Hello,

We build and run 48 V power shelves for telephone exchanges and radio sites. We need a plug-in rectifier module that turns three-phase mains (400 V nominal, three phases and earth) into 48 V DC. Several share one bus and keep a battery charged, and one is swapped while the others run.

Each must give 100 A, adjustable from 42 to 58 V. Rooms reach 40 °C. Air goes in at the front and out at the rear, at no more than 60 °C because of the cables there. Heat at full load must stay under 300 W.

The bay is one rack unit high (44.45 mm) and 264 mm clear between side walls of 2.5 mm sheet. Over everything, with its handles shut, the module may be 500 mm deep, and it may weigh 6.5 kg. The shelf's rear sockets float, and we'll place them to suit you. We can also cut the side walls near the front.

One person swaps it without tools, pushing no harder than 50 N with each hand. Earth must connect before anything else, and the output must be off before a power contact parts. Shelves travel with modules fitted, so it must stay home under a 10 g shock. From the aisle we want to see its state and roughly how loaded it is.

It has to pass IEC 62368-1 for safety and EN 300 386 for interference.

We plan 20,000 a year at a works cost of €400 or less. We press, cut, weld and machine metal and assemble boards ourselves. Regular suppliers cover castings, mouldings, extrusions, turned and headed parts, springs, rubber, coatings, windings and electronic components.

Regards,
Power systems purchasing

## Design

**What 100 A in one rack unit means**

At 58 V the output is 5.8 kW. The heat budget is 300 W; I aim for 240 W. Carrying that away with a 15 K rise takes 240 / (1.13 × 1005 × 15) = 0.0141 m³/s, or 14.1 l/s. The exhaust is then 55 °C in a 40 °C room.

The case is 260 wide, 43 high and 415 deep. Inside the sheet and its insulating film the height is about 40 mm. Two stacked boards would get under 20 mm each, and a 2 kVA transformer is 33 mm high. So there is one main board, 7 mm from the case's underside to its top face, and the transformers end 1.6 mm below the cover's film.

**Moving the air**

The next standard fan above 40 mm is 50 mm, which is taller than the bay. A 40 x 28 fan gives 14.2 l/s in free air. Two would do until one stopped; the other would then have to push 14.1 l/s with almost no pressure left. With three, the remaining two carry 7 l/s each. A stopped fan is also a 37.4 mm hole through which the others blow back, so silicone flaps shut behind each one.

The fans sit at the front, in the coolest air. At the rear the two plugs, with the ears that hold them, leave gaps of 41, 37 and 25 mm, which is room for one fan at most. Foam strips between panel and fan bracket, and foam at the board, keep the air from looping back or passing the fins by.

**Converting and cooling**

Six SiC switches draw the mains current and six more drive three resonant transformers, one for each phase. Six 150 V transistors rectify. The listed losses are 120 W in transistors, 52 W in magnetics and 36 W in fans. That leaves 32 W of the 240 for everything else.

All 18 transistors are leaded TO-247 types, six on each of three extruded sinks that lie along the air. One common sink would put the insulation between mains and output across 0.5 mm pads; with separate sinks, each can be bonded to its own side's ground. The hardest-worked sink takes 6 × 7 = 42 W. Its seven fins have 7 × 2 × 18 × 128 = 32,000 mm² of face. At about 30 W/m²K that is 1 W/K, so the sink runs some 43 K above its air.

**A steel case that is also a screen**

Tray and cover are 1 mm galvanised steel, pierced and folded in progressive dies. They use about 0.27 m² of sheet, or 2.1 kg. Aluminium would save 1.4 kg, but the estimated mass is within the limit without it, so the cost aim decides for steel. Sheet asks for bends of one thickness, webs of at least 1 mm, and tapped collars where a screw needs more thread.

The cover's skirts overlap the tray's walls with 0.2 mm of play. Dimples 31 mm apart close that gap, so most of the seam is split into slots too short to resonate below about 4.8 GHz. Honeycomb openings do the same job in the fan bracket and the rear wall.

Capacitor pins under the board come within 2 mm of the tray. That is too little for mains against earth, so polycarbonate film lines tray and cover.

**Plugging in live**

Each socket seats on its plug's floor, and the pin lengths above that floor set the order: earth 15, plus and pre-charge 12.5, phases 11.5, minus 8, signals 7, enable 4.5. The pre-charge pin lets the battery fill the output capacitors before the minus pins touch; these capacitors and the pre-charge resistor aren't in the model yet. On the way out, enable parts 3.5 mm before the minus pins do.

Each output pole has two 5 mm copper pins, at 50 A / 19.6 mm² = 2.55 A/mm². The phase pins carry 12 A and are 2.5 mm brass. All the round pins are cold headed, which suits these numbers and makes the collar that takes the socket's push. The tails of the copper pins are knurled and pressed into busbars; the others are soldered into stamped tags. Busbar or tag then takes the pull.

The busbars are 2 x 16 mm copper on edge. At a pin hole, 2 × (16 − 3.94) = 24 mm² remains, which gives 4.1 A/mm² at most. The plug housings are moulded in glass-filled PBT, with a chamfered mouth to catch the floating socket.

**Levers that draw it home**

I estimate 100 N to mate the plugs. A plain pull handle would ask all of it from one hand, and screws need a tool. So there are two die-cast zinc levers, which also serve as handles. Each turns 65° on a steel pin and carries a stud on a 10 mm arm, giving 10 mm of travel. Near the end the hand pushes 35 mm from the stud and the pivot lies 9.8 mm from it, a ratio of 3.6, so mating takes about 14 N a hand before friction and the catch.

The shelf needs a 4.5 mm notch in each side wall, centred 4.4 mm behind the seated case's front, with a front hook 4.5 mm high. The open stud passes 0.5 mm above that hook.

A trigger on each lever drops a square tooth behind an edge of the steel fan bracket, with 1.2 mm of overlap. The tooth is level with the trigger's rivet, so a pull on the module does not lift it. At 10 g and 5.2 kg each stud takes 255 N, and the tooth 255 × 9.8 / 22 = 114 N.

Once the studs are out, only the bay's floor carries the module, and a long pull would bring it off that floor without warning. So a leaf of 0.6 mm spring steel, riveted to the tray's right wall, catches in the bay's wall after 150 mm. The centre of mass, about 180 mm behind the case's front, is then still 30 mm inside. The shelf needs a window in each bay's right wall, 12 mm long and 9 mm high, centred 17.5 mm above the floor, with its front edge 10 mm behind the seated case's front.

The leaf's tang points forward and stands 1.8 mm proud. With the case against the left wall the leaf leans some 4°, and the tang reaches about 1 mm into the 2.5 mm right wall. It slides in by itself, and a pull keeps it in the window. At 2 × 50 N its root then bends with 100 × 2.1 / 0.36 = 583 MPa, which hardened spring steel bears, as it yields above about 1,000 MPa. The leaf's front end then stands 38 mm out of the bay, where a finger presses it flat, and the case off that wall, to free the module.

**The face**

The front panel is moulded PC-ABS, since its grille, windows, screw bosses and hooks come out of one tool. Three lamps show the state, and eight steps show the load in 12.5 A stages through a clear light guide. Latch loads run through the steel behind it.

**Putting it together**

1. Screw the transistors to their sinks; fit pins, busbars and tags to the plug housings.
2. Load the main board, solder and varnish it.
3. Rivet the stop to the tray, clinch the standoffs in, line it, and screw the board down.
4. Join panel, indicator board, levers and fan bracket into one front unit. Screw it to the tray, then fit the pivot pins and plug in the cables.
5. Fit the cover, then test and label.

**Check against the brief**

- 100 A at 42 to 58 V: to be tested.
- Heat under 300 W: 240 W estimated, to be tested.
- Exhaust at 60 °C or less: 55 °C by calculation, to be tested.
- Bay: met. It is 43.1 high with labels, of 44.45. The panel is 263 wide, of 264, and the studs measure 268 across, 2 mm into each 2.5 mm wall. Two neighbours' studs would need 4 mm, so bays side by side need a wall each; whether they have one is still to be asked.
- Depth 500: met, 448 from lever heads to plug mouth.
- Mass 6.5 kg: about 5.2 kg estimated, to be weighed.
- No tools: met. 50 N a hand: 32 to 40 N estimated on the levers with catch and friction; that, and the first push before the levers bite, are to be tested.
- Earth first, output off before power parts: the pin lengths give leads of 2.5 and 3.5 mm, provided the shelf's contacts all lie equally deep in their sockets. Switch-off time is to be tested.
- Several on one bus with a battery: load sharing, and a swap while the others run, are to be tested.
- 10 g: 114 N on each tooth, to be tested.
- State and load visible: met, three lamps and eight steps.
- IEC 62368-1 and EN 300 386: to be tested.
- €400: not costed; parts, labour and tooling at 20,000 a year have to be priced before release. Coil steel, standard fans, leaded transistors and one-piece mouldings serve it.

Two more points stay open. The levers move the module 10 mm, but the earth, plus, pre-charge and phase pins stand 11.5 to 15 above their floors. Their tips are still in the sockets when the levers are fully open, so plugging in starts with a plain hand push and pulling out ends with a hand pull. If either passes 50 N a hand, the levers need a stroke above 15 mm. And the tray only lies on the bay's floor, so the two studs alone keep the module in, and whoever draws it out must support it from below once the stop is freed. A slip would then drop 5.2 kg on someone's feet. Rails that carry it until both hands hold it would prevent that; I still have to ask the buyer whether the shelf can have them. Whether the stop holds a module drawn out at full pull is to be tested before release.

design.py (build123d, millimetres) builds the pieces and their assembly, and ends with product, the parts list, where each made piece names the folder of its shop programs. Its other words: bodies: what moves as one, the first standing still; joins: how the copies of a body hold; joints: a tree, each at 0 in the pose drawn; after: joints that move first; holds_by: the pair that keeps a setting, or hand, or load; stops: copies that meet at the end of a range; springs: their two ends; cables: drawn only; order: each copy with the way it comes from, and how far; show: about six seconds of the product at work; stands: false if it is held, hung or bolted down; mounted: what a wall, door or bench holds; part_of: the larger machine; limbs: a latch, tab or flap that bends as part of its piece; yearly: how many are made in a year; spec: the ratings, loads, sizes and flows of such a product; turn: leaves its place by turning; aside: pushed off its place meanwhile; tools: tool points with their payload. Part 1 of 2:

FILE: design.py
"""Plug-in 48 V, 100 A three-phase rectifier module for a 1U telecom shelf."""
import math

from build123d import *


# Case
W, D, H = 260, 415, 43
T, R = 1, 1  # sheet and inner bend radius
SKIRT_Z, SEAM = 25, 0.2  # play between tray and skirt
WALL_X = W / 2 - T - SEAM
CLEAR, CSK_D, CSK_HOLE, COLLAR_H, WASHER_T = 3.4, 5.6, 4.4, 1.1, 0.5  # M3
FAN_X0, FAN_PITCH = 6.3, 64.5
FAN_X = [FAN_X0 + k * FAN_PITCH for k in (-1, 0, 1)]
TAB_X, TAB_Y = [-118, FAN_X0 - FAN_PITCH / 2, FAN_X0 + FAN_PITCH / 2, 118], 5.5
TAB_W, TAB_L, RELIEF = 10, 10, 1.5
POSTS = [(9.5, 191), (-7, 320)]
SIDE_Z, SIDE_SCREWS = 34, (25, 200, 390)
DIMPLE_D, DIMPLE_Y = 3, range(35, 390, 31)  # dimples of the tray close the seam against radiation
CORNER_SCREWS = [(s * 123.5, z) for s in (-1, 1) for z in (37, 30)]
MID_SCREW, CORNER_X = (3.5, 9.5), 122
HOOK_X, HOOK_W, HOOK_Y, HOOK_L = 108, 7, 3.3, 2.4
CELL, CELL_COLUMN, CELL_ROW = 4.9, 5.28, 6  # honeycomb, across flats
VENT_X0, VENT_TOP = -1, 37
LINER_T, LINER_Y = 0.4, (31, 408)
LABEL_T = 0.1
RATING, BARCODE, CAUTION = (-76.5, 50, 76, 51), (-88.5, 18.5, 52, 7), (26.5, 38.5, 77, 27)  # x, y, width, depth

# Front panel
PANEL_W, PANEL_D, WALL, DRAFT = 263, 9, 2, 1
GRILLE_L, GRILLE_H, GRILLE_SUNK, GRILLE_CELL = 170, 35, 1, 5
LAMP_X, LAMP_D, LAMP_Z = -109.7, 2.8, [H / 2 + k * 9.5 for k in (1, 0, -1)]
BAR_X, BAR_W, BAR_Z = -90, 2.6, [H / 2 + (k - 3.5) * 4 for k in range(8)]
TICK_X, TICK_DEPTH = -86.5, 0.3
BOSSES = [(s * 117, z) for s in (-1, 1) for z in (10, 33)]
CARD_X, CARD_W, CARD_H, CARD_T, CARD_Y = -99, 29, 35, 1.6, -2.1  # indicator board
CARD_SCREWS = [(-100, H / 2 + s * 13.5) for s in (-1, 1)]
GUIDE_W, GUIDE_T, PIPE_Y = 12, 1.5, CARD_Y - 1.2  # each light pipe ends just before its LED
SEAL_X = [FAN_X0 + s * (GRILLE_L / 2 + 3) for s in (-1, 1)]
SEAL_W, SEAL_T, SEAL_GAP = 4, 3, 2  # a rib of the panel squeezes the foam

# Latches: a lever cams the module in and out, and the trigger on top of it hooks behind the fan bracket
LEVER_X, LEVER_W, LEVER_OPEN, SLOT_W, SLOT_TOP = 125.5, 4, 65, 6, 40
HEAD_Y, HEAD_Z, TAIL_Y, TAIL_T, TAIL_Z = -12, 38.2, -10, 2.4, 23
PIVOT_Y, PIVOT_Z, PIVOT_D, HUB_R = 6.5, 13, 4, 4.5
CAM_R, CAM_SHUT, CAM_END_R, CAM_X = 10, -12, 2.8, 131.3  # 10 of stroke
STUD_D, STUD_X = 4, 134  # runs in the forked strike on the bay's wall
CHEEK_X = LEVER_X - LEVER_W / 2 - 0.2  # the pivot lies in the tray's wall and a steel cheek of the bracket
TIE_T, TIE_Z, STEM_Y, STEM_TOP = 1.5, (21, 27), -5.5, 32.4  # the lever's stem shuts against a tie of the panel
RIVET_Y, RIVET_Z, RIVET_D, LAP_PLAY, TRIP = -6, 35, 2, 0.1, 15  # the trigger turns by TRIP
CATCH_Z, TOOTH_Y, TOOTH_H = 35.6, T + 0.25, 1.2  # a square tooth, level with the rivet
RAMP, RAMP_H, NOSE_H, NOSE_TAPER = 25, 2.8, 0.5, 1.3  # its nose rides up the bracket's edge and steers into the notch
SPRING_D, SPRING_WIRE, SPRING_Z, SPRING_L, SPRING_FREE = 3.6, 0.4, 29, STEM_Y - TAIL_Y, 5.6
CLIP_D, CLIP_T, GROOVE_D = 7, 0.6, 3.2  # DIN 6799

# Stop: a leaf on the tray's right wall, drawn as the bay presses it flat; its tang catches in a window of the bay's wall
STOP_T, STOP_W, STOP_Y, STOP_Z, STOP_ROOT, STOP_OUT = 0.6, 12, (112, 226), 17, 210, 6
TANG_Y, TANG_L, TANG_W, TANG_H = 160, 8, 6, 1.8  # its end points forward
STOP_RIVETS, STOP_RIVET_D = (214, 221), 2.5

# Fan 40: holes 32 apart
FAN_S, FAN_T, FAN_P, FAN_BORE, FAN_HUB, FAN_FLANGE, FAN_STRUT = 40, 28, 32, 37.4, 22, 3.5, 2.5
FAN_HOLES = [(x + a * FAN_P / 2, H / 2 + b * FAN_P / 2) for x in FAN_X for a in (-1, 1) for b in (-1, 1)]
FAN_DIAGONAL = FAN_P * math.sqrt(2)
FLAP_D, FLAP_T, FLAP_OPEN, KEEPER_W = 39, 0.5, 70, 8  # two leaves behind each fan shut when it stops

# Plugs: x, width, top, mouth, floor
DC_PLUG, AC_PLUG = (57.25, 75.5, 18.5, D + 19, D + 2), (-56, 45, 15.5, D + 13, D - 3)
PLUG_Y, PLUG_FOOT, PLUG_WALL, PLUG_FLOOR, PLUG_FLANGE, PLUG_DRAFT = 408.5, T + 0.3, 1.8, 3.5, 2.5, 0.5
EAR_W, EAR_T, EAR_Y, PEG_D, PEG_Y, LEG_Y = 8, 3, 401, 2, 405.5, 404.5
DC_Z, DC_PIN_D, DC_TAIL_D, DC_X = 11, 5, 4, [49 + k * 11.4 for k in range(4)]
AC_Z, AC_PIN_D, AC_X = 9.5, 2.5, [AC_PLUG[0] + (k - 1.5) * 10 for k in range(4)]
CHARGE_X, CHARGE_D, SIGNAL_X, SIGNAL_PITCH = 37, 3, 29, 2.54
EARTH_L, PLUS_L, PHASE_L, MINUS_L, SIGNAL_L, ENABLE_L = 15, 12.5, 11.5, 8, 7, 4.5  # above the floor on which the socket seats: the order of making
PIN_PLAY, COLLAR, COLLAR_T, SLEEVE = 0.15, 1.4, 1.5, 1.2  # a collar of 1.4 diameters takes the socket's push
TAG_W, TAG_T, TAG_LEG, TAG_L, TAG_TAIL_D = 5, 1, 2.5, 6.5, 2  # a tag or busbar behind the housing takes its pull
TAG_Y = LEG_Y + TAG_T / 2

# Main board
BOARD_W, BOARD_Y, BOARD_T, STANDOFF_H, STANDOFF_D, BOARD_HOLE = 250, (33, 408), 2, 5, 4.2, 3.5
DECK, LEAD, UNDER = STANDOFF_H + BOARD_T, BOARD_T + 1.5, STANDOFF_H - T - LINER_T
BAY_W, BAY_Y = FAN_S + 2, 41.5  # room for the flaps
EARTH_SCREW, FILTER_SCREW = (-16, 402), (-119, 292)
BOARD_SCREWS = [*[(x, 37.5) for x in (-119, FAN_X[0] + 37, FAN_X[1] + 37, 119)], (-78, 193), (119, 193), FILTER_SCREW, (119, 360)]
EARS = [(x + s * (w + EAR_W) / 2, EAR_Y) for x, w, *_ in (AC_PLUG, DC_PLUG) for s in (-1, 1)]
PEGS = [(x, PEG_Y) for x, _ in EARS]
ROW_Y, ROW_PITCH = 118, 44  # one row for each phase
ROWS = [ROW_Y + k * ROW_PITCH for k in (-1, 0, 1)]
BANKS = [Pos(-60, ROW_Y, DECK), Pos(0, ROW_Y, DECK) * Rot(Z=180), Pos(95, ROW_Y, DECK) * Rot(Z=180)]  # boost, bridge, rectifier
SPACERS = [(x, ROW_Y + s * ROW_PITCH / 2) for x in (-112, -30, 22, 70) for s in (-1, 1)] + [(-78, 302), (14, 250)]  # keep the leads off the floor
DAM_X, DAM_Y, DAM_W, DAM_T = -30, ROW_Y - ROW_PITCH / 2, 40, 8  # shuts the lane between the banks, so that the air takes the fins
STRIP_Y, STRIP_W, STRIP_T = 48.5, 6, 5  # and this the way under the board
FET_Y = [(k - 2.5) * ROW_PITCH / 2 for k in range(6)]
FET_W, FET_T, FET_H, FET_BACK, FET_HOLE_Z, FET_TAB, FET_SHOULDER = 16, 5, 21, 2.7, 20, 6.2, 4.3  # TO-247
PAD_T, PAD_H = 0.5, 29
SINK_L, SINK_X, SPINE, SINK_FOOT = 128, -FET_BACK - PAD_T, 8, 61
FOOT_X, FOOT_W, FOOT_STEP = -5.5, 9, 2.5  # the foot stands 4 clear of the transistors' lands
PROBE, PROBE_D, PROBE_H = (FOOT_X - FOOT_W / 2, ROW_PITCH / 2), 5, 2  # a thermistor lies in this pocket of the foot, in gap filler
FIN_T, FIN_PITCH, FIN_BACK, FIN_FRONT = 1.3, 4.6, 18, 9
FIN_Z = [FET_HOLE_Z + (k - 3.5) * FIN_PITCH for k in range(7)]
CAN_D, CAN_H, BOOST_D, FILTER_D = 35, 30, 33, 52
BUS_T, BUS_R, BUS_H, BUS_LEG = 2, 2, 16, 3
BUS_Y, PLUS_X, MINUS_X, MINUS_Y = PLUG_Y - BUS_T / 2, 92, 41.5, 320
PLUS_PATH = [(PLUS_X, 332), (PLUS_X, BUS_Y), (DC_X[2] - 4.5, BUS_Y)]
MINUS_PATH = [(108, MINUS_Y), (MINUS_X, MINUS_Y), (MINUS_X, BUS_Y), (DC_X[1] + 4.5, BUS_Y)]
ANCHOR_Y = 395
PLUS_LEGS = [(PLUS_X, 337 + k * 7, 90) for k in range(6)] + [(PLUS_X, ANCHOR_Y, 90)]  # x, y, heading
MINUS_LEGS = [(68 + k * 6, MINUS_Y, 0) for k in range(6)] + [(MINUS_X, ANCHOR_Y, 90)]
TAG_LEGS = [(x, LEG_Y, 0) for x in (*AC_X, CHARGE_X)]
BUS_SLOT, TAG_SLOT = (4.4, 2.4), (3.2, 1.4)
FAN_PLUGS, CARD_PLUG = [(x + 26.5, 38.5) for x in FAN_X], (-100, 38.5)


def on_board(*points):
    return [Pos(x, y, DECK) for x, y in points]


# Leaded parts: places, leads, hole
TRANSISTORS = [bank * Pos(0, y) for bank in BANKS for y in FET_Y], [(0, k * 5.45) for k in (-1, 0, 1)], 1.6
BOOST_CHOKES = on_board(*[(-107.5, y) for y in ROWS]), [(-5, 0), (10, 0)], 2
TANK_CHOKES = on_board(*[(41, y + 10) for y in ROWS]), [(0, -6), (0, 6)], 2
TRANSFORMERS = on_board(*[(70, y) for y in ROWS]), [(-15, 10), (-15, -10), *[(15, y) for y in (-13, -10, -5.4, -1.8, 1.8, 5.4, 10, 13)]], 2
FILTER_CHOKES = on_board((-78, 302)), [(x, y) for x in (-15, 0, 15) for y in (17, -17)], 2
BULK_CAPS = on_board(*[(x, y) for y in (213, 250, 287) for x in (-5, 33)]), [(5, 0), (-5, 0)], 2
START_SUPPLIES = on_board((23, 339)), [(-8, -21), (0, -21), (8, -21), (-4, 21), (4, 21)], 1.3
SIGNAL_BLOCKS = on_board((SIGNAL_X, LEG_Y)), [(a * SIGNAL_PITCH, -b * SIGNAL_PITCH) for a in (-1, 0, 1) for b in (0, 1)], 1
SINK_FEET = BANKS, [(-8.3, s * SINK_FOOT) for s in (-1, 1)], 3.2

UP = (Align.CENTER, Align.CENTER, Align.MIN)
DOWN = (Align.CENTER, Align.CENTER, Align.MAX)


def facing(point, way):
    return Plane(point, z_dir=way).location


def front(y):
    """A sketch plane across the module: x to the right, z up, extruding toward the front."""
    return Plane.XZ.offset(-y)


def folded(plane, points, t=T, r=R):
    """The section of a folded sheet, from its middle line."""
    with BuildSketch() as section:
        with BuildLine():
            FilletPolyline(*points, radius=r + t / 2)
        trace(line_width=t)
    return plane * section.sketch


def swung(point, centre, angle):
    """y and z of a latch's point, turned in the opening sense."""
    return tuple(Vector(centre) + (Vector(point) - centre).rotate(Axis.Z, angle))[:2]


def stud_at(angle):
    return swung((PIVOT_Y, PIVOT_Z - CAM_R), (PIVOT_Y, PIVOT_Z), CAM_SHUT + angle)


def honeycomb(x0, top, columns):
    return [(x0 + k * CELL_COLUMN, top - (j + k % 2 / 2) * CELL_ROW) for k in range(-columns, columns + 1) for j in range(6)]


def tapped_collars(places):
    """M3 collars, each rising from the face of the sheet."""
    with Locations(*places):
        Cylinder((3 + T) / 2, COLLAR_H, align=UP)
        with Locations((0, 0, -T)):
            Cylinder(1.5, T + COLLAR_H, align=UP, mode=Mode.SUBTRACT)


def countersinks(places):
    with Locations(*places):
        CounterSinkHole(CSK_HOLE / 2, CSK_D / 2, T, 90)


COVER_SCREWS = [facing((x, y, H), (0, 0, 1)) for x, y in [(x, TAB_Y) for x in TAB_X] + POSTS]
COVER_SCREWS += [facing((s * W / 2, y, SIDE_Z), (s, 0, 0)) for s in (-1, 1) for y in SIDE_SCREWS]
COVER_SCREWS += [facing((MID_SCREW[0], D, MID_SCREW[1]), (0, 1, 0))]
FLOOR_SCREWS = [facing((x, TAB_Y, 0), (0, 0, -1)) for x in TAB_X]
TRAY_COLLARS = [facing((s * (WALL_X - T), y, SIDE_Z), (-s, 0, 0)) for s in (-1, 1) for y in SIDE_SCREWS]
TRAY_COLLARS += [facing((x, D - 2 * T, z), (0, -1, 0)) for x, z in [*CORNER_SCREWS, MID_SCREW]]
BRACKET_COLLARS = [facing((x, TAB_Y, H / 2 + s * (H / 2 - 2 * T)), (0, 0, -s)) for x in TAB_X for s in (-1, 1)]
BRACKET_COLLARS += [facing((x, 0, z), (0, -1, 0)) for x, z in FAN_HOLES]
DIMPLES = [facing((s * WALL_X, y, SIDE_Z), (s, 0, 0)) for s in (-1, 1) for y in DIMPLE_Y]
FLAPS = [facing((x, T + FAN_T, H / 2), (0, 1, 0)) * Rot(Z=45) for x in FAN_X]
STANDOFFS = [*BOARD_SCREWS, EARTH_SCREW, *EARS, *POSTS]
STOP_SEATS = [facing((WALL_X, y, STOP_Z), (1, 0, 0)) for y in STOP_RIVETS]


def is_vent(x, z):
    at_plug = any(abs(x - px) < w / 2 + 4.5 and z < top + 4.5 for px, w, top, *_ in (DC_PLUG, AC_PLUG))
    at_screw = abs(x - MID_SCREW[0]) < 7 and z < MID_SCREW[1] + 7.5
    at_corner = abs(x) > CORNER_X - 3 and not 7 < z < SKIRT_Z
    return not (at_plug or at_screw or at_corner)


def make_cover():
    x, y, z = (W - T) / 2, D - T / 2, H - T / 2
    inner = WALL_X - R - 0.5
    with BuildPart() as cover:
        extrude(folded(front(0), [(-x, SKIRT_Z), (-x, z), (x, z), (x, SKIRT_Z)]), D - 2.5, dir=(0, 1, 0))
        extrude(folded(Plane.YZ, [(D - 10, z), (y, z), (y, 0)]), inner, both=True)
        with BuildSketch(front(D)):
            with Locations((0, SKIRT_Z)):
                Rectangle(W, H - 2.5 - SKIRT_Z, align=(Align.CENTER, Align.MIN))
        extrude(amount=T)
        with BuildSketch(front(D)):
            for px, w, top, *_ in (DC_PLUG, AC_PLUG):
                with Locations((px, 0)):
                    Rectangle(w + 1, 2 * top + 1)
            with Locations((-W / 2, 0), (W / 2, 0)):
                Rectangle(W - 2 * CORNER_X + 0.6, 5)
            with Locations(*CORNER_SCREWS):
                Circle(CLEAR / 2)
        extrude(amount=T, mode=Mode.SUBTRACT)
        with Locations((-HOOK_X, HOOK_Y, H), (HOOK_X, HOOK_Y, H)):
            Box(HOOK_W + 0.6, HOOK_L + 0.6, T, align=DOWN, mode=Mode.SUBTRACT)
        countersinks(COVER_SCREWS)
        with BuildSketch(front(D)):
            with Locations(*[p for p in honeycomb(VENT_X0, VENT_TOP, 23) if is_vent(*p)]):
                RegularPolygon(CELL / 2, 6, major_radius=False)
        extrude(amount=T, mode=Mode.SUBTRACT, clean=False)
    return cover.part


def make_tray():
    x, y, top = WALL_X - T / 2, D - 1.5 * T, H - T - R
    open_y, open_z = stud_at(LEVER_OPEN)
    with BuildPart() as tray:
        extrude(folded(front(0), [(-x, top), (-x, T / 2), (x, T / 2), (x, top)]), D, dir=(0, 1, 0))
        with BuildSketch():  # room for the cover's rear wall and the middle tab
            with Locations((0, D)):
                Rectangle(2 * CORNER_X, 2 * T)
            with Locations((MID_SCREW[0], D)):
                Rectangle(TAB_W + 2 * RELIEF, 8)
        extrude(amount=T, mode=Mode.SUBTRACT)
        with BuildSketch():  # tongues that guard the plugs
            for px, w, _, mouth, _ in (DC_PLUG, AC_PLUG):
                with Locations((px, mouth)):
                    RectangleRounded(w, mouth - PLUG_Y, 1.5, align=(Align.CENTER, Align.MAX))
        extrude(amount=T)
        extrude(folded(Plane.YZ.offset(MID_SCREW[0]), [(D - 10, T / 2), (y, T / 2), (y, MID_SCREW[1] + 5)]), TAB_W / 2, both=True)
        for s in (-1, 1):
            with Locations((s * x, D, SKIRT_Z - 0.5)):
                Box(T, 8, H, align=UP, mode=Mode.SUBTRACT)
            extrude(folded(Plane.XY.offset(top), [(s * x, D - 10), (s * x, y), (s * (CORNER_X - 2.5), y)]), top - SKIRT_Z - 1, dir=(0, 0, -1))
            with BuildSketch(Plane.YZ.offset(s * CHEEK_X)):  # the cam swings here, and stops at the upper edge
                Rectangle(2 * (open_y + CAM_END_R + 0.5), 2 * (open_z + CAM_END_R))
                with Locations((PIVOT_Y, PIVOT_Z)):
                    Circle(PIVOT_Y - 0.5, mode=Mode.SUBTRACT)
                    Circle(PIVOT_D / 2 + 0.05)
            extrude(amount=s * (W / 2 - CHEEK_X), mode=Mode.SUBTRACT)
        with Locations(*DIMPLES):
            Cone(DIMPLE_D / 2 + SEAM, DIMPLE_D / 2, SEAM, align=UP)
            with Locations((0, 0, -T)):
                Cone(DIMPLE_D / 2 + SEAM, DIMPLE_D / 2, SEAM, align=UP, mode=Mode.SUBTRACT)
        with Locations(*STANDOFFS):
            Hole(STANDOFF_D / 2, T)
        with Locations(*STOP_SEATS):
            Hole(STOP_RIVET_D / 2, T)
        tapped_collars(TRAY_COLLARS)
        countersinks(FLOOR_SCREWS)
    return tray.part


def make_fan_bracket():
    half, edge, cheek, low = WALL_X - T - 0.3, 1.5 * T, CHEEK_X - T / 2, PIVOT_Z - HUB_R
    guard = [(x, z) for x, z in honeycomb(0, H / 2 + 2.5 * CELL_ROW, 3) if math.hypot(x, z - H / 2) < FAN_BORE / 2]
    with BuildPart() as bracket:
        with BuildSketch(front(T)):
            with Locations((0, H / 2)):
                Rectangle(2 * half, H - 2 * T - 0.4)
            with Locations(*[(x, z) for x in TAB_X for z in (0, H)]):
                Rectangle(TAB_W + 2 * RELIEF, 7, mode=Mode.SUBTRACT)
            with Locations((-W / 2, H), (W / 2, H)):
                Rectangle(W - 2 * (HOOK_X - HOOK_W / 2 - 0.5), 7, mode=Mode.SUBTRACT)
                Rectangle(W - 2 * CHEEK_X + 0.6, 2 * (H - CATCH_Z), mode=Mode.SUBTRACT)  # the edge that the trigger hooks
            with Locations((-W / 2, 0), (W / 2, 0)):
                Rectangle(W - 2 * CHEEK_X + 0.6, 2 * TIE_Z[0], mode=Mode.SUBTRACT)
            with Locations((-W / 2, low - RELIEF), (W / 2, low - RELIEF)):
                Rectangle(W - 2 * cheek + 5, TIE_Z[0] - low + RELIEF, align=(Align.CENTER, Align.MIN), mode=Mode.SUBTRACT)
            with Locations((CARD_SCREWS[0][0], H / 2)):
                RectangleRounded(10, 6.5, 1, mode=Mode.SUBTRACT)
            with Locations(*CARD_SCREWS):
                Circle(2.5, mode=Mode.SUBTRACT)
            with Locations(*BOSSES):
                Circle(CLEAR / 2, mode=Mode.SUBTRACT)
        extrude(amount=T)
        for x in TAB_X:
            for root, z in ((4, edge), (H - 4, H - edge)):
                extrude(folded(Plane.YZ.offset(x), [(T / 2, root), (T / 2, z), (TAB_L, z)]), TAB_W / 2, both=True)
        for s in (-1, 1):
            extrude(folded(Plane.XY.offset(PIVOT_Z), [(s * (cheek - 3), T / 2), (s * cheek, T / 2), (s * cheek, PIVOT_Y + HUB_R)]), HUB_R, both=True)
            with Locations(facing((s * cheek, PIVOT_Y, PIVOT_Z), (s, 0, 0))):
                Hole(PIVOT_D / 2 + 0.05, T)
        tapped_collars(BRACKET_COLLARS)
        with BuildSketch(front(T)):  # guards that close the case against radiation
            with Locations(*[(fan + x, z) for fan in FAN_X for x, z in guard]):
                RegularPolygon(CELL / 2, 6, major_radius=False)
        extrude(amount=T, mode=Mode.SUBTRACT, clean=False)
    return bracket.part


def make_panel_blank():
    with BuildPart() as blank:
        with BuildSketch(front(0)):
            with Locations((0, H / 2)):
                RectangleRounded(PANEL_W, H, 2)
        extrude(amount=PANEL_D, taper=DRAFT)
        fillet(blank.edges().group_by(Axis.Y)[0], 1.2)
    return blank.part


def grille_cells():
    """Cells of the honeycomb, trimmed to the round-ended field."""
    with BuildSketch() as field:
        with Locations((FAN_X0, H / 2)):
            SlotOverall(GRILLE_L - 0.6, GRILLE_H - 0.6)
    with BuildSketch() as cells:
        with Locations(*honeycomb(FAN_X0, H / 2 + 3 * CELL_ROW, 16)):
            RegularPolygon(GRILLE_CELL / 2, 6, major_radius=False)
        add(field.sketch, mode=Mode.INTERSECT)
    return [cell for cell in cells.faces() if cell.area > 8]

def make_front_panel():
    face, inside = front(-PANEL_D), front(WALL - PANEL_D)
    room = PANEL_D - WALL
    with BuildPart() as panel:
        add(make_panel_blank())
        with BuildSketch(front(0)):
            with Locations((0, H / 2)):
                RectangleRounded(PANEL_W - 2 * WALL, H - 2 * WALL, 1)
            with Locations(*[(s * (LEVER_X + 3), 0) for s in (-1, 1)]):  # walls beside the levers
                Rectangle(6 + SLOT_W + 1.2 * WALL, 2 * TIE_Z[1], mode=Mode.SUBTRACT)
        extrude(amount=room, taper=DRAFT, mode=Mode.SUBTRACT)
        with BuildSketch(inside):  # the grille's back
            with Locations((FAN_X0, H / 2)):
                SlotOverall(GRILLE_L + 2, GRILLE_H + 1.6)
        extrude(amount=-GRILLE_SUNK / 2)
        with BuildSketch(face):
            with Locations((FAN_X0, H / 2)):
                SlotOverall(GRILLE_L + 0.4, GRILLE_H + 0.4)
        extrude(amount=-GRILLE_SUNK, taper=10, mode=Mode.SUBTRACT)
        with BuildSketch(face):
            with Locations(*[(LAMP_X, z) for z in LAMP_Z]):
                Circle(LAMP_D / 2 + 0.1)
            with Locations(*[(BAR_X, z) for z in BAR_Z]):
                Rectangle(BAR_W + 0.2, BAR_W + 0.2)
        extrude(amount=-WALL - GRILLE_SUNK, mode=Mode.SUBTRACT)
        with BuildSketch(face):  # the load bar's scale
            for k, z in enumerate(BAR_Z):
                with Locations((TICK_X, z)):
                    Rectangle(1.4 + 0.3 * k, 2.4, align=(Align.MIN, Align.CENTER))
        extrude(amount=-TICK_DEPTH, mode=Mode.SUBTRACT)
        with BuildSketch(inside):  # ribs for the fan seals
            with Locations(*[(x, H / 2) for x in SEAL_X]):
                Rectangle(1.4, H - WALL)
        extrude(amount=SEAL_GAP - room, taper=DRAFT)
        with BuildSketch(inside):  # ribs that tie the bosses to the rim
            with Locations(*[(x, z + math.copysign(5, z - H / 2)) for x, z in BOSSES]):
                Rectangle(0.6 * WALL, 7)
        extrude(amount=0.5 - room, taper=DRAFT)
        for points, d, top in ((BOSSES, 2.9, 0), (CARD_SCREWS, 2.2, CARD_Y)):
            with Locations(*[facing((x, top, z), (0, 1, 0)) for x, z in points]):
                Cone(d + 0.15, d, room + top, align=DOWN)
                Cylinder(0.4 * d, room + top + 0.6, align=DOWN, mode=Mode.SUBTRACT)
        for s in (-1, 1):
            with BuildSketch(inside):
                with Locations((s * HOOK_X, H - T - 0.9)):
                    Rectangle(HOOK_W + 0.2, 1.8)
            extrude(amount=-room - HOOK_Y - HOOK_L / 2, taper=DRAFT / 2)
            with Locations((s * HOOK_X, HOOK_Y, H - 0.1)):
                Box(HOOK_W - 0.2, HOOK_L, T + 0.4, align=DOWN)
            with BuildSketch(face):
                with Locations((s * LEVER_X, 0)):
                    Rectangle(SLOT_W + 0.16, 2 * SLOT_TOP)
            extrude(amount=-PANEL_D, taper=DRAFT / 2, mode=Mode.SUBTRACT)
            with Locations((s * LEVER_X, -TIE_T / 2, TIE_Z[0])):
                Box(SLOT_W + 1, TIE_T, TIE_Z[1] - TIE_Z[0], align=UP)
        extrude([face * cell for cell in grille_cells()], -WALL - GRILLE_SUNK, mode=Mode.SUBTRACT, clean=False)
    return panel.part


def make_light_guide():
    base, middle = WALL - PANEL_D, CARD_SCREWS[0][0]
    lamps, bars = [(LAMP_X, z) for z in LAMP_Z], [(BAR_X, z) for z in BAR_Z]
    with BuildPart() as guide:
        with BuildSketch(front(base)):  # a comb: each pipe hangs on a thin tie, which carries no light to the next
            with Locations((middle, H / 2)):
                RectangleRounded(GUIDE_W, CARD_H + 1, 2)
            for x, z in lamps + bars:
                with Locations(((x + middle) / 2, z)):
                    Rectangle(abs(x - middle), 1.2)
        extrude(amount=-GUIDE_T, taper=DRAFT)
        with BuildSketch(front(base)) as pipes:
            with Locations(*lamps):
                Circle(LAMP_D / 2)
            with Locations(*bars):
                Rectangle(BAR_W, BAR_W)
        extrude(pipes.sketch, WALL, taper=DRAFT)
        extrude(pipes.sketch, base - PIPE_Y, taper=DRAFT)
        with Locations(*[facing((x, CARD_Y, z), (0, 1, 0)) for x, z in CARD_SCREWS]):  # sleeves under the board
            Cone(3.8, 3.7, CARD_Y - base, align=DOWN)
            Cone(2.45, 2.55, CARD_Y - base, align=DOWN, mode=Mode.SUBTRACT)
    return guide.part


def spring_nub(y, way):
    with Locations(facing((0, y, SPRING_Z), (0, way, 0))):
        Cone(SPRING_D / 2 - SPRING_WIRE, 1, 2)


def make_lever(side):
    """About its middle plane; side is 1 on the right and -1 on the left."""
    pivot, stud, out = (PIVOT_Y, PIVOT_Z), stud_at(0), (side, 0, 0)
    stop_y = swung((TAIL_Y - 0.5, TAIL_Z + 0.5), (RIVET_Y, RIVET_Z), TRIP)[0] + 0.5  # the pressed trigger's tail meets this face
    rim = lambda centre, r, angle: swung((centre[0] + r, centre[1]), centre, angle)
    with BuildPart() as lever:
        with BuildSketch(Plane.YZ) as outline:
            with BuildLine():
                Polyline(rim(pivot, HUB_R, 76), (-TIE_T, TIE_Z[0] - 1.5), (-TIE_T, STEM_TOP), (STEM_Y, STEM_TOP), (STEM_Y, SPRING_Z - 3),
                         (stop_y, TAIL_Z + 0.5), (stop_y, PIVOT_Z + 2), rim(stud, CAM_END_R, 215))
                RadiusArc(rim(stud, CAM_END_R, 215), rim(stud, CAM_END_R, -22), -CAM_END_R)
                Line(rim(stud, CAM_END_R, -22), rim(pivot, HUB_R, -22))
                RadiusArc(rim(pivot, HUB_R, -22), rim(pivot, HUB_R, 76), -HUB_R)
            make_face()
            fillet(outline.vertices().filter_by(lambda v: v.X < 0 and v.Y < STEM_TOP - 1), 1.5)
        extrude(amount=LEVER_W / 2, both=True, taper=DRAFT)
        with BuildSketch(Plane.YZ) as lug:  # laps the trigger's blade
            Polygon((STEM_Y, STEM_TOP - 1), (-TIE_T, STEM_TOP - 1), (-TIE_T, RIVET_Z + 2.6), (RIVET_Y - 2.6, RIVET_Z + 2.6), (RIVET_Y - 2.6, STEM_TOP + 0.5), align=None)
            fillet(lug.vertices().group_by(Axis.Y)[-1], 2)
        extrude(amount=LEVER_W / 2, dir=out, taper=DRAFT)
        with Locations(facing((0, *stud), out)):
            Cone(CAM_END_R, CAM_END_R - 0.1, CAM_X - LEVER_X, align=UP)
            Cone(STUD_D / 2 + 0.1, STUD_D / 2, STUD_X - LEVER_X, align=UP)
        spring_nub(STEM_Y, -1)
        for centre, d in ((pivot, PIVOT_D + 0.2), ((RIVET_Y, RIVET_Z), RIVET_D)):
            with Locations(facing((0, *centre), out)):
                Hole(d / 2, LEVER_W)
    return lever.part


def make_left_lever():
    return make_lever(-1)


def make_right_lever():
    return make_lever(1)


def make_trigger(side):
    """Pressing its tail or pulling its head lifts the tooth; a ramp lifts it as the lever shuts."""
    arm, top, tooth, heel = CATCH_Z + 0.2, HEAD_Z + 0.2, CATCH_Z - TOOTH_H, TOOTH_Y + 0.8
    nose, inboard = heel + RAMP_H / math.tan(math.radians(RAMP)), -side * LEVER_W / 2
    with BuildPart() as trigger:
        with BuildSketch(Plane.YZ):
            with Locations((TAIL_Y, TAIL_Z)):
                RectangleRounded(TAIL_T, top - TAIL_Z, 0.5, align=(Align.MAX, Align.MIN))
        extrude(amount=LEVER_W / 2, both=True, taper=DRAFT)
        with BuildSketch(Plane.YZ) as head:
            with Locations((HEAD_Y, HEAD_Z)):
                RectangleRounded(3.8, 4, 0.6)
        extrude(head.sketch, 3, dir=(side, 0, 0), taper=DRAFT)
        extrude(head.sketch, 7, dir=(-side, 0, 0), taper=DRAFT)
        with BuildSketch(Plane.YZ) as blade:
            Polygon((TAIL_Y - 1, STEM_TOP), (-TIE_T, STEM_TOP), (-TIE_T, arm), (TOOTH_Y, arm), (TOOTH_Y, tooth), (heel, tooth),
                    (nose, tooth + RAMP_H), (nose, tooth + RAMP_H + NOSE_H), (TOOTH_Y + 2, top), (TAIL_Y - 1, top), align=None)
            fillet(blade.vertices().filter_by(lambda v: abs(v.Y - arm) < 0.01), 0.25)
        extrude(amount=LEVER_W / 2, dir=(-side, 0, 0), taper=DRAFT)
        with BuildSketch(Plane.XY.offset(tooth)):
            Polygon((inboard, heel), (inboard, nose), (inboard + side * NOSE_TAPER, nose), align=None)
        extrude(amount=top - tooth, dir=(0, 0, 1), mode=Mode.SUBTRACT)
        spring_nub(TAIL_Y, 1)
        with Locations(facing((0, RIVET_Y, RIVET_Z), (side, 0, 0))):
            Hole(RIVET_D / 2 + 0.2, LEVER_W)
    return trigger.part


def make_left_trigger():
    return make_trigger(-1)


def make_right_trigger():
    return make_trigger(1)


def make_trigger_spring():
    return make_ring(SPRING_D, SPRING_D - 2 * SPRING_WIRE, SPRING_L)


def make_stop_spring():
    x, root = WALL_X + STOP_T / 2, TANG_Y + TANG_L
    with BuildPart() as leaf:
        with BuildSketch(Plane.YZ.offset(WALL_X)):
            with Locations((sum(STOP_Y) / 2, STOP_Z)):
                RectangleRounded(STOP_Y[1] - STOP_Y[0], STOP_W, 2)
            with Locations((TANG_Y - 0.5, STOP_Z)):  # the tang is lanced from here
                Rectangle(TANG_L + 1, TANG_W + 1, align=(Align.MIN, Align.CENTER), mode=Mode.SUBTRACT)
        extrude(amount=STOP_T)
        extrude(folded(Plane.XY.offset(STOP_Z), [(x, root + 2), (x, root), (x + TANG_H, TANG_Y)], STOP_T, STOP_T), TANG_W / 2, both=True)
        with Locations(*STOP_SEATS):
            Hole(STOP_RIVET_D / 2 + 0.05, STOP_T)
    return leaf.part


def make_flap_sheet(t, hole, leaves=False):
    with BuildPart() as sheet:
        with BuildSketch():
            SlotCenterToCenter(FAN_DIAGONAL, KEEPER_W)
            if leaves:
                Circle(FLAP_D / 2)
            with GridLocations(FAN_DIAGONAL, 0, 2, 1):
                Circle(hole / 2, mode=Mode.SUBTRACT)
        extrude(amount=t)
    return sheet.part


def make_fan_flap():
    return make_flap_sheet(FLAP_T, 3.2, leaves=True)


def make_flap_keeper():
    return make_flap_sheet(T, CLEAR)


def make_sheet(length, width, t, r, holes=(), d=0):
    with BuildPart() as sheet:
        with BuildSketch():
            RectangleRounded(length, width, r)
            if holes:
                with Locations(*holes):
                    Circle(d / 2, mode=Mode.SUBTRACT)
        extrude(amount=t)
    return sheet.part


LINER_MID = sum(LINER_Y) / 2


def make_liner(points, d):
    return make_sheet(BOARD_W + 3, LINER_Y[1] - LINER_Y[0], LINER_T, 3, [(x, y - LINER_MID) for x, y in points], d)


def make_tray_liner():
    return make_liner(STANDOFFS, 5)


def make_cover_liner():
    return make_liner(POSTS, 8)


def make_fan_seal():
    return make_sheet(SEAL_W, H - 2 * WALL - 0.4, SEAL_T, 0.5)


DAM_H = H - T - LINER_T - DECK + 1  # the cover squeezes it


def make_air_dam():
    return make_sheet(DAM_W, DAM_H, DAM_T, 1)


def make_floor_seal():
    return make_sheet(BOARD_W, STRIP_W, STRIP_T, 0.5)


def make_thermal_pad():
    return make_sheet(SINK_L, PAD_H, PAD_T, 1, [(y, FET_HOLE_Z - PAD_H / 2) for y in FET_Y], 3.2)


def make_rating_label():
    return make_sheet(*RATING[2:], LABEL_T, 1)


def make_barcode_label():
    return make_sheet(*BARCODE[2:], LABEL_T, 1)


def make_caution_label():
    return make_sheet(*CAUTION[2:], LABEL_T, 1)


def sink_section():
    back, heel, top = SINK_X - SPINE, FOOT_X - FOOT_W, FIN_Z[-1] + FIN_T / 2
    with BuildSketch() as section:
        Polygon((heel, 0), (FOOT_X, 0), (FOOT_X, FOOT_STEP), (SINK_X, FOOT_STEP), (SINK_X, top), (back, top), (back, FIN_Z[0]), (heel, FIN_Z[0]), align=None)
        for z in FIN_Z:
            start, end = back - FIN_BACK, SINK_X + FIN_FRONT if z > PAD_H + 1 else back + 1
            with Locations(((start + end) / 2, z)):
                SlotOverall(end - start, FIN_T)
    return section.sketch


def make_heat_sink():
    with BuildPart() as sink:
        with BuildSketch(Plane.XZ):
            add(sink_section())
        extrude(amount=SINK_L / 2, both=True)
        with Locations(*[facing((SINK_X, y, FET_HOLE_Z), (1, 0, 0)) for y in FET_Y]):
            Hole(1.5, SPINE)
        with Locations(*SINK_FEET[1]):
            Hole(1.5, 8)
        with Locations(PROBE):
            Hole(PROBE_D / 2, PROBE_H)
        with Locations((*PROBE, PROBE_H)):
            Cone(PROBE_D / 2, 0, 0.3 * PROBE_D, align=UP, mode=Mode.SUBTRACT)
    return sink.part


def make_housing(plug, z, pins):
    """pins: x, diameter, and the y at which its sleeve ends."""
    x, w, top, mouth, floor = plug
    mid, high, back = (top + PLUG_FOOT) / 2, top - PLUG_FOOT, floor - PLUG_FLOOR
    with BuildPart() as housing:
        with BuildSketch(front(PLUG_Y + PLUG_FLANGE)):
            with Locations((x, mid)):
                RectangleRounded(w, high, 0.8)
        extrude(amount=PLUG_Y + PLUG_FLANGE - mouth, taper=PLUG_DRAFT)
        with BuildSketch(front(PLUG_Y + PLUG_FLANGE)):
            with Locations((x, mid)):
                RectangleRounded(w + 2 * EAR_W + 0.4, high, 0.8)
        extrude(amount=PLUG_FLANGE, taper=PLUG_DRAFT)
        with BuildSketch(front(mouth)) as socket:
            with Locations((x, mid)):
                Rectangle(w - 2 * PLUG_WALL, high - 2 * PLUG_WALL)
            chamfer(socket.vertices(), 3)
        extrude(amount=mouth - floor, taper=PLUG_DRAFT, mode=Mode.SUBTRACT)
        chamfer(housing.faces().sort_by(Axis.Y)[-1].inner_wires()[0].edges(), 1)
        if back > PLUG_Y:  # cored from behind
            extrude(Pos(0, PLUG_Y - mouth) * socket.sketch, PLUG_Y - back, taper=PLUG_DRAFT, mode=Mode.SUBTRACT)
        ears = [x + s * (w + EAR_W) / 2 for s in (-1, 1)]
        with BuildSketch(front(PLUG_Y)):
            with Locations(*[(ear, DECK + EAR_T / 2) for ear in ears]):
                Rectangle(EAR_W, EAR_T)
        extrude(amount=PLUG_Y - EAR_Y + EAR_W / 2, taper=PLUG_DRAFT)
        with Locations(*[(ear, EAR_Y, DECK) for ear in ears]):
            Hole(CLEAR / 2, EAR_T)
        with Locations(*[(ear, PEG_Y, DECK + 0.1) for ear in ears]):  # pegs hold it on the board for soldering
            Cylinder(PEG_D / 2 + 0.04, BOARD_T, align=DOWN)
        for px, d, end in pins:
            with Locations(facing((px, back, z), (0, 1, 0))):
                Cone(d / 2 + SLEEVE - 0.1, d / 2 + SLEEVE, back - end, align=DOWN)
            with Locations(facing((px, floor, z), (0, 1, 0))):
                Cylinder((d + PIN_PLAY) / 2, floor - end, align=DOWN, mode=Mode.SUBTRACT)
                Cylinder(COLLAR * d / 2 + PIN_PLAY, COLLAR_T, align=DOWN, mode=Mode.SUBTRACT)
    return housing.part


def make_dc_housing():
    with BuildPart() as housing:
        add(make_housing(DC_PLUG, DC_Z, [(x, DC_PIN_D, PLUG_Y) for x in DC_X] + [(CHARGE_X, CHARGE_D, TAG_Y)]))
        with Locations((SIGNAL_X, DC_PLUG[4] - PLUG_FLOOR / 2, DC_Z)):
            Box(3 * SIGNAL_PITCH - 0.08, PLUG_FLOOR, 2 * SIGNAL_PITCH - 0.08, mode=Mode.SUBTRACT)  # grips the header
    return housing.part


def make_ac_housing():
    _, _, top, mouth, floor = AC_PLUG
    with BuildPart() as housing:
        add(make_housing(AC_PLUG, AC_Z, [(x, AC_PIN_D, TAG_Y) for x in AC_X]))
        with BuildSketch(front(floor)):  # barriers between the poles
            with Locations(*[((a + b) / 2, (top + PLUG_FOOT) / 2) for a, b in zip(AC_X, AC_X[1:])]):
                Rectangle(1.5, top - PLUG_FOOT - PLUG_WALL)
        extrude(amount=floor - mouth + 1.5, taper=PLUG_DRAFT)
    return housing.part


def make_pin(d, length, neck, tail_d, tail_l):
    """Along z from the housing's floor: tail, neck, sunk collar, shank and round nose."""
    r, collar, tail, start = d / 2, COLLAR * d / 2, tail_d / 2, -neck - tail_l
    with BuildPart() as pin:
        with BuildSketch(Plane.XZ) as half:
            Polygon((0, start), (tail, start), (tail, -neck), (r, -neck), (r, -COLLAR_T), (collar, -COLLAR_T), (collar, 0), (r, 0), (r, length), (0, length), align=None)
            fillet(half.vertices().group_by(Axis.Y)[-1].sort_by(Axis.X)[-1], 0.36 * d)
            fillet(half.vertices().group_by(Axis.X)[-1] + half.vertices().group_by(Axis.Y)[0].sort_by(Axis.X)[-1:], 0.08 * d)
        revolve(axis=Axis.Z)
    return pin.part


BUS_TAIL, TAG_TAIL = (DC_TAIL_D, BUS_T + 1), (TAG_TAIL_D, TAG_T + 1)


def make_plus_pin():
    return make_pin(DC_PIN_D, PLUS_L, DC_PLUG[4] - PLUG_Y, *BUS_TAIL)


def make_minus_pin():
    return make_pin(DC_PIN_D, MINUS_L, DC_PLUG[4] - PLUG_Y, *BUS_TAIL)


def make_charge_pin():
    return make_pin(CHARGE_D, PLUS_L, DC_PLUG[4] - TAG_Y, *TAG_TAIL)


def make_earth_pin():
    return make_pin(AC_PIN_D, EARTH_L, AC_PLUG[4] - TAG_Y, *TAG_TAIL)


def make_phase_pin():
    return make_pin(AC_PIN_D, PHASE_L, AC_PLUG[4] - TAG_Y, *TAG_TAIL)


def make_pin_tag():
    with BuildPart() as tag:
        with BuildSketch():
            RectangleRounded(TAG_W, TAG_W, 0.8)
            Rectangle(TAG_LEG, TAG_L, align=(Align.CENTER, Align.MIN))
            Circle(TAG_TAIL_D / 2 + 0.05, mode=Mode.SUBTRACT)
        extrude(amount=TAG_T)
    return tag.part


def make_busbar(path, legs, pins):
    with BuildPart() as bar:
        extrude(folded(Plane.XY.offset(DECK), path, BUS_T, BUS_R), BUS_H, dir=(0, 0, 1))
        with Locations(*[Pos(x, y, DECK) * Rot(Z=heading) for x, y, heading in legs]):
            Box(BUS_LEG, BUS_T, LEAD, align=DOWN)
        with Locations(*[facing((x, BUS_Y, DC_Z), (0, 1, 0)) for x in pins]):
            Hole((DC_TAIL_D - 0.06) / 2, BUS_T)  # the pins' knurled tails are pressed in
    return bar.part


def make_plus_busbar():
    return make_busbar(PLUS_PATH, PLUS_LEGS, DC_X[2:])


def make_minus_busbar():
    return make_busbar(MINUS_PATH, MINUS_LEGS, DC_X[:2])

def make_main_board():
    with BuildPart() as board:
        with BuildSketch():
            with Locations((0, sum(BOARD_Y) / 2)):
                Rectangle(BOARD_W, BOARD_Y[1] - BOARD_Y[0])
            with Locations(*[(x, 0) for x in FAN_X]):
                RectangleRounded(BAY_W, 2 * BAY_Y, 2, mode=Mode.SUBTRACT)
            for points, hole in ((STANDOFFS, BOARD_HOLE), (PEGS, PEG_D)):
                with Locations(*points):
                    Circle(hole / 2, mode=Mode.SUBTRACT)
            for places, leads, hole in (TRANSISTORS, BOOST_CHOKES, TANK_CHOKES, TRANSFORMERS, FILTER_CHOKES, BULK_CAPS, START_SUPPLIES, SIGNAL_BLOCKS, SINK_FEET):
                with Locations(*[tuple((place * Pos(*lead)).position)[:2] for place in places for lead in leads]):
                    Circle(hole / 2, mode=Mode.SUBTRACT)
            for legs, slot in ((PLUS_LEGS + MINUS_LEGS, BUS_SLOT), (TAG_LEGS, TAG_SLOT)):
                with Locations(*[Pos(x, y) * Rot(Z=heading) for x, y, heading in legs]):
                    SlotOverall(*slot, mode=Mode.SUBTRACT)
        extrude(amount=BOARD_T)
    return board.part


def make_indicator_board():
    return make_sheet(CARD_W, CARD_H, CARD_T, 1, [(x - CARD_X, z - H / 2) for x, z in CARD_SCREWS], 2.5)


# Bought parts
def add_leads(part, length=LEAD):
    _, leads, hole = part
    with Locations(*leads):
        Cylinder(hole / 2 - 0.15, length, align=DOWN)

def make_transistor():
    base = FET_HOLE_Z + FET_TAB - FET_H
    with BuildPart() as fet:
        with Locations((FET_T / 2 - FET_BACK, 0, base)):
            Box(FET_T, FET_W, FET_H, align=UP)
        with Locations(*[(*lead, base) for lead in TRANSISTORS[1]]):
            Box(0.6, 1.2, base + LEAD, align=DOWN)
            Box(0.6, 2.4, FET_SHOULDER, align=DOWN)
        with Locations(facing((0, 0, FET_HOLE_Z), (1, 0, 0))):
            Hole(1.8, FET_T)
    return fet.part


def make_toroid(part, d, h):
    with BuildPart() as choke:
        Cylinder(d / 2, 2, align=UP)
        with BuildSketch(Plane.XZ):
            with Locations((d / 3, (h + 1.5) / 2)):
                RectangleRounded(d / 3, h - 1.5, d / 8)
        revolve(axis=Axis.Z)
        add_leads(part)
    return choke.part


def make_wound_core(part, length, width, h):
    with BuildPart() as core:
        Box(length, width, 3, align=UP)
        Box(0.7 * length, width, h, align=UP)
        with Locations((0, 0, h / 2)):
            Cylinder(length / 2 - 0.5, 0.6 * h)
        add_leads(part)
    return core.part


def make_bulk_capacitor():
    with BuildPart() as can:
        Cylinder(CAN_D / 2, CAN_H, align=UP)
        fillet(can.edges().group_by(Axis.Z)[-1], 1.5)
        add_leads(BULK_CAPS, 4)
    return can.part


def make_start_supply():
    with BuildPart() as supply:
        Box(25, 50, 20, align=UP)
        add_leads(START_SUPPLIES)
    return supply.part


def make_signal_block():
    body, z, side = DC_PLUG[4] - LEG_Y, DC_Z - DECK, 0.64
    with BuildPart() as block:
        with Locations((0, body - SIGNAL_PITCH / 2, z)):
            Box(3 * SIGNAL_PITCH, SIGNAL_PITCH, 2 * SIGNAL_PITCH)
        for (x, y), length in zip(SIGNAL_BLOCKS[1], [ENABLE_L] + 5 * [SIGNAL_L]):
            level = z - SIGNAL_PITCH / 2 - y
            extrude(folded(Plane.YZ.offset(x), [(y, -LEAD), (y, level), (body + length, level)], side, 0.4), side / 2, both=True)
    return block.part


def make_fan_frame():
    with BuildPart() as frame:
        with BuildSketch(Plane.XY, Plane.XY.offset(FAN_T - FAN_FLANGE)):
            RectangleRounded(FAN_S, FAN_S, 3.4)
        extrude(amount=FAN_FLANGE)
        Cylinder(FAN_S / 2 - 0.2, FAN_T, align=UP)
        with GridLocations(FAN_P, FAN_P, 2, 2):
            Cylinder(3.4, FAN_T, align=UP)
            Hole(1.75, FAN_T)
        Hole(FAN_BORE / 2, FAN_T)
        Cylinder(FAN_HUB / 2, FAN_STRUT, align=UP)
        with PolarLocations((FAN_BORE + FAN_HUB) / 4, 3):
            Box((FAN_BORE - FAN_HUB) / 2 + 1, 3, FAN_STRUT, align=UP)
    return frame.part


def make_fan_rotor():
    low, high, tip = FAN_STRUT + 0.4, FAN_T - 0.5, FAN_BORE / 2 - 0.6
    with BuildPart() as blade:
        for r, lean in ((FAN_HUB / 2 - 2.5, 65), (tip + 2, 45)):
            with BuildSketch(Plane.YZ.offset(r)):
                with Locations((0, high - 8)):
                    Rectangle(13 / math.sin(math.radians(lean)), 1, rotation=lean)
        loft()
        Cylinder(tip, high, align=UP, mode=Mode.INTERSECT)
    with BuildPart() as rotor:
        with Locations((0, 0, low)):
            Cylinder(FAN_HUB / 2, high - low, align=UP)
        fillet(rotor.edges().group_by(Axis.Z)[-1], 1)
        with PolarLocations(0, 5):
            add(blade.part)
    return rotor.part


def add_cross_recess(z, size, depth):
    with Locations((0, 0, z)):
        Box(size, size / 4, depth, align=DOWN, mode=Mode.SUBTRACT)
        Box(size / 4, size, depth, align=DOWN, mode=Mode.SUBTRACT)


def make_pan_screw(d, length, head=5.6, h=2.4):
    with BuildPart() as screw:
        Cylinder(head / 2, h, align=UP)
        fillet(screw.edges().group_by(Axis.Z)[-1], h / 2)
        Cylinder(d / 2, length, align=DOWN)
        add_cross_recess(h, d, h / 2)
    return screw.part


def make_case_screw():
    with BuildPart() as screw:
        Cone(CSK_D / 2 - 0.9, CSK_D / 2, 0.9, align=DOWN)
        Cylinder(1.5, 6, align=DOWN)
        add_cross_recess(0, 2.8, 0.8)
    return screw.part


def make_button_screw():
    with BuildPart() as screw:
        Cone(2.85, 1.6, 1.65, align=UP)
        Cylinder(1.5, 8, align=DOWN)
    return screw.part


def make_ring(d, bore, h):
    with BuildPart() as ring:
        Cylinder(d / 2, h, align=UP)
        Hole(bore / 2, h)
    return ring.part


def make_spacer():
    with BuildPart() as spacer:
        Cone(5.35, 6.35, UNDER, align=DOWN)
    return spacer.part


POST_H, POST_THREAD = H - T - DECK, 6


def make_post():
    with BuildPart() as post:
        with BuildSketch():
            RegularPolygon(2.75, 6, major_radius=False)
        extrude(amount=POST_H)
        Cylinder(1.5, POST_THREAD, align=DOWN)
        with Locations((0, 0, POST_H)):
            Hole(1.5, POST_THREAD)
    return post.part


def make_pivot_pin():
    grip = WALL_X - CHEEK_X + T
    with BuildPart() as pin:
        Cylinder(PIVOT_D / 2 + 1, 1, align=UP)
        Cylinder(PIVOT_D / 2, grip + 2, align=DOWN)
        with Locations((0, 0, -grip)):
            Cylinder(PIVOT_D / 2, CLIP_T + 0.05, align=DOWN, mode=Mode.SUBTRACT)
            Cylinder(GROOVE_D / 2, CLIP_T + 0.05, align=DOWN)
    return pin.part


def make_clip():
    with BuildPart() as clip:
        add(make_ring(CLIP_D, GROOVE_D, CLIP_T))
        Box(CLIP_D, 0.85 * GROOVE_D, CLIP_T, align=(Align.MIN, Align.CENTER, Align.MIN), mode=Mode.SUBTRACT)
    return clip.part


def make_stop_rivet():
    grip = STOP_T + T
    with BuildPart() as rivet:
        Cylinder(STOP_RIVET_D / 2, grip, align=DOWN)
        with Locations((0, 0, 0), facing((0, 0, -grip), (0, 0, -1))):
            Cone(2.2, 1.8, 0.5, align=UP)
    return rivet.part


def make_rivet():
    """The lever is staked against the shoulder, on which the trigger turns."""
    shoulder = LEVER_W / 2 + 2 * LAP_PLAY
    with BuildPart() as rivet:
        Cylinder(RIVET_D / 2, LEVER_W / 2, align=UP)
        Cylinder(RIVET_D / 2 + 0.15, shoulder, align=DOWN)
        with Locations((0, 0, LEVER_W / 2), facing((0, 0, -shoulder), (0, 0, -1))):
            Cone(1.8, 1.5, 0.5, align=UP)
    return rivet.part


if __name__ == "__main__":
    fans = [Pos(x, T + FAN_T, H / 2) * Rot(X=90) for x in FAN_X]
    rear, on_washer = (0, 1, 0), Pos(Z=WASHER_T)
    fet_seats = [place * facing((FET_T - FET_BACK, 0, FET_HOLE_Z), (1, 0, 0)) for place in TRANSISTORS[0]]
    fan_seats = [flap * Rot(Z=90 * k) * Pos(FAN_DIAGONAL / 2, 0, 0 if k % 2 else FLAP_T + T) for flap in FLAPS for k in range(4)]
    tag_seats = [Pos(x, TAG_Y, DC_Z if x == CHARGE_X else AC_Z) * Rot(X=90) * Rot(Z=180) for x, *_ in TAG_LEGS]
    earth_seat = Pos(*EARTH_SCREW, DECK)
    standoff, washer, spacer = make_ring(STANDOFF_D, 3, STANDOFF_H), make_ring(7, 3.2, WASHER_T), make_spacer()
    post, case_screw, rivet, pivot_pin, clip = make_post(), make_case_screw(), make_rivet(), make_pivot_pin(), make_clip()
    m3x5, m3x6, m3x8, m3x12, m3x35 = (make_pan_screw(3, length) for length in (5, 6, 8, 12, 35))
    sink_screw, panel_screw, card_screw = make_button_screw(), make_pan_screw(2.9, 8, 5.5), make_pan_screw(2.2, 6.5, 4.2, 1.8)
    sink, pad, transistor, capacitor = make_heat_sink(), make_thermal_pad(), make_transistor(), make_bulk_capacitor()
    boost_choke, tank_choke = make_toroid(BOOST_CHOKES, BOOST_D, 30), make_wound_core(TANK_CHOKES, 18, 20, 24)
    transformer = make_wound_core(TRANSFORMERS, 36, 40, 33)
    phase_pin, plus_pin, minus_pin, tag = make_phase_pin(), make_plus_pin(), make_minus_pin(), make_pin_tag()
    spring, seal, fan_frame, fan_rotor = make_trigger_spring(), make_fan_seal(), make_fan_frame(), make_fan_rotor()
    flap, keeper, stop_rivet = make_fan_flap(), make_flap_keeper(), make_stop_rivet()
    assembly = Compound(children=[
        Location() * make_tray(),  # Tray-1
        Location() * make_cover(),  # Cover-1
        Pos(0, LINER_MID, T) * make_tray_liner(),  # Tray liner-1
        Pos(0, LINER_MID, H - T - LINER_T) * make_cover_liner(),  # Cover liner-1
        Pos(*RATING[:2], H) * make_rating_label(),  # Rating label-1
        Pos(*BARCODE[:2], H) * make_barcode_label(),  # Barcode label-1
        Pos(*CAUTION[:2], H) * make_caution_label(),  # Caution label-1
        *[Pos(*p) * standoff for p in STANDOFFS],  # Standoff
        Location() * make_stop_spring(),  # Stop spring-1
        *[seat * Pos(Z=STOP_T) * stop_rivet for seat in STOP_SEATS],  # Stop rivet
        *[seat * post for seat in on_board(*POSTS)],  # Post
        *[seat * washer for seat in [*fet_seats, earth_seat]],  # Spring washer
        *[place * case_screw for place in COVER_SCREWS],  # Cover screw
        *[place * case_screw for place in FLOOR_SCREWS],  # Floor screw
        *[facing((x, D, z), rear) * m3x5 for x, z in CORNER_SCREWS],  # Rear screw
        Pos(Z=STANDOFF_H) * make_main_board(),  # Main board-1
        *[place * m3x6 for place in on_board(*BOARD_SCREWS)],  # Board screw
        *[Pos(*p, STANDOFF_H) * spacer for p in SPACERS],  # Board spacer
        Pos(0, STRIP_Y, T + LINER_T) * make_floor_seal(),  # Floor seal-1
        Pos(DAM_X, DAM_Y + DAM_T / 2, DECK + DAM_H / 2) * Rot(X=90) * make_air_dam(),  # Air dam-1
        earth_seat * on_washer * m3x6,  # Earth screw-1
        *[bank * sink for bank in BANKS],  # Heat sink
        *[bank * Pos(SINK_X, 0, PAD_H / 2) * Plane.YZ.location * pad for bank in BANKS],  # Thermal pad
        *[place * transistor for place in TRANSISTORS[0][:12]],  # Primary transistor
        *[place * transistor for place in TRANSISTORS[0][12:]],  # Rectifier transistor
        *[seat * on_washer * m3x12 for seat in fet_seats],  # Transistor screw
        *[bank * facing((*p, -BOARD_T), (0, 0, -1)) * sink_screw for bank in BANKS for p in SINK_FEET[1]],  # Sink screw
        FILTER_CHOKES[0][0] * make_toroid(FILTER_CHOKES, FILTER_D, 28),  # Filter choke-1
        *[place * boost_choke for place in BOOST_CHOKES[0]],  # Boost choke
        *[place * tank_choke for place in TANK_CHOKES[0]],  # Resonant choke
        *[place * transformer for place in TRANSFORMERS[0]],  # Transformer
        *[place * capacitor for place in BULK_CAPS[0]],  # Bulk capacitor
        START_SUPPLIES[0][0] * make_start_supply(),  # Auxiliary supply-1
        Location() * make_ac_housing(),  # AC housing-1
        *[facing((x, AC_PLUG[4], AC_Z), rear) * phase_pin for x in AC_X[:3]],  # Phase pin
        facing((AC_X[3], AC_PLUG[4], AC_Z), rear) * make_earth_pin(),  # Earth pin-1
        Location() * make_dc_housing(),  # DC housing-1
        *[facing((x, DC_PLUG[4], DC_Z), rear) * minus_pin for x in DC_X[:2]],  # Minus pin
        *[facing((x, DC_PLUG[4], DC_Z), rear) * plus_pin for x in DC_X[2:]],  # Plus pin
        facing((CHARGE_X, DC_PLUG[4], DC_Z), rear) * make_charge_pin(),  # Precharge pin-1
        *[seat * tag for seat in tag_seats],  # Pin tag
        SIGNAL_BLOCKS[0][0] * make_signal_block(),  # Signal header-1
        Location() * make_plus_busbar(),  # Plus busbar-1
        Location() * make_minus_busbar(),  # Minus busbar-1
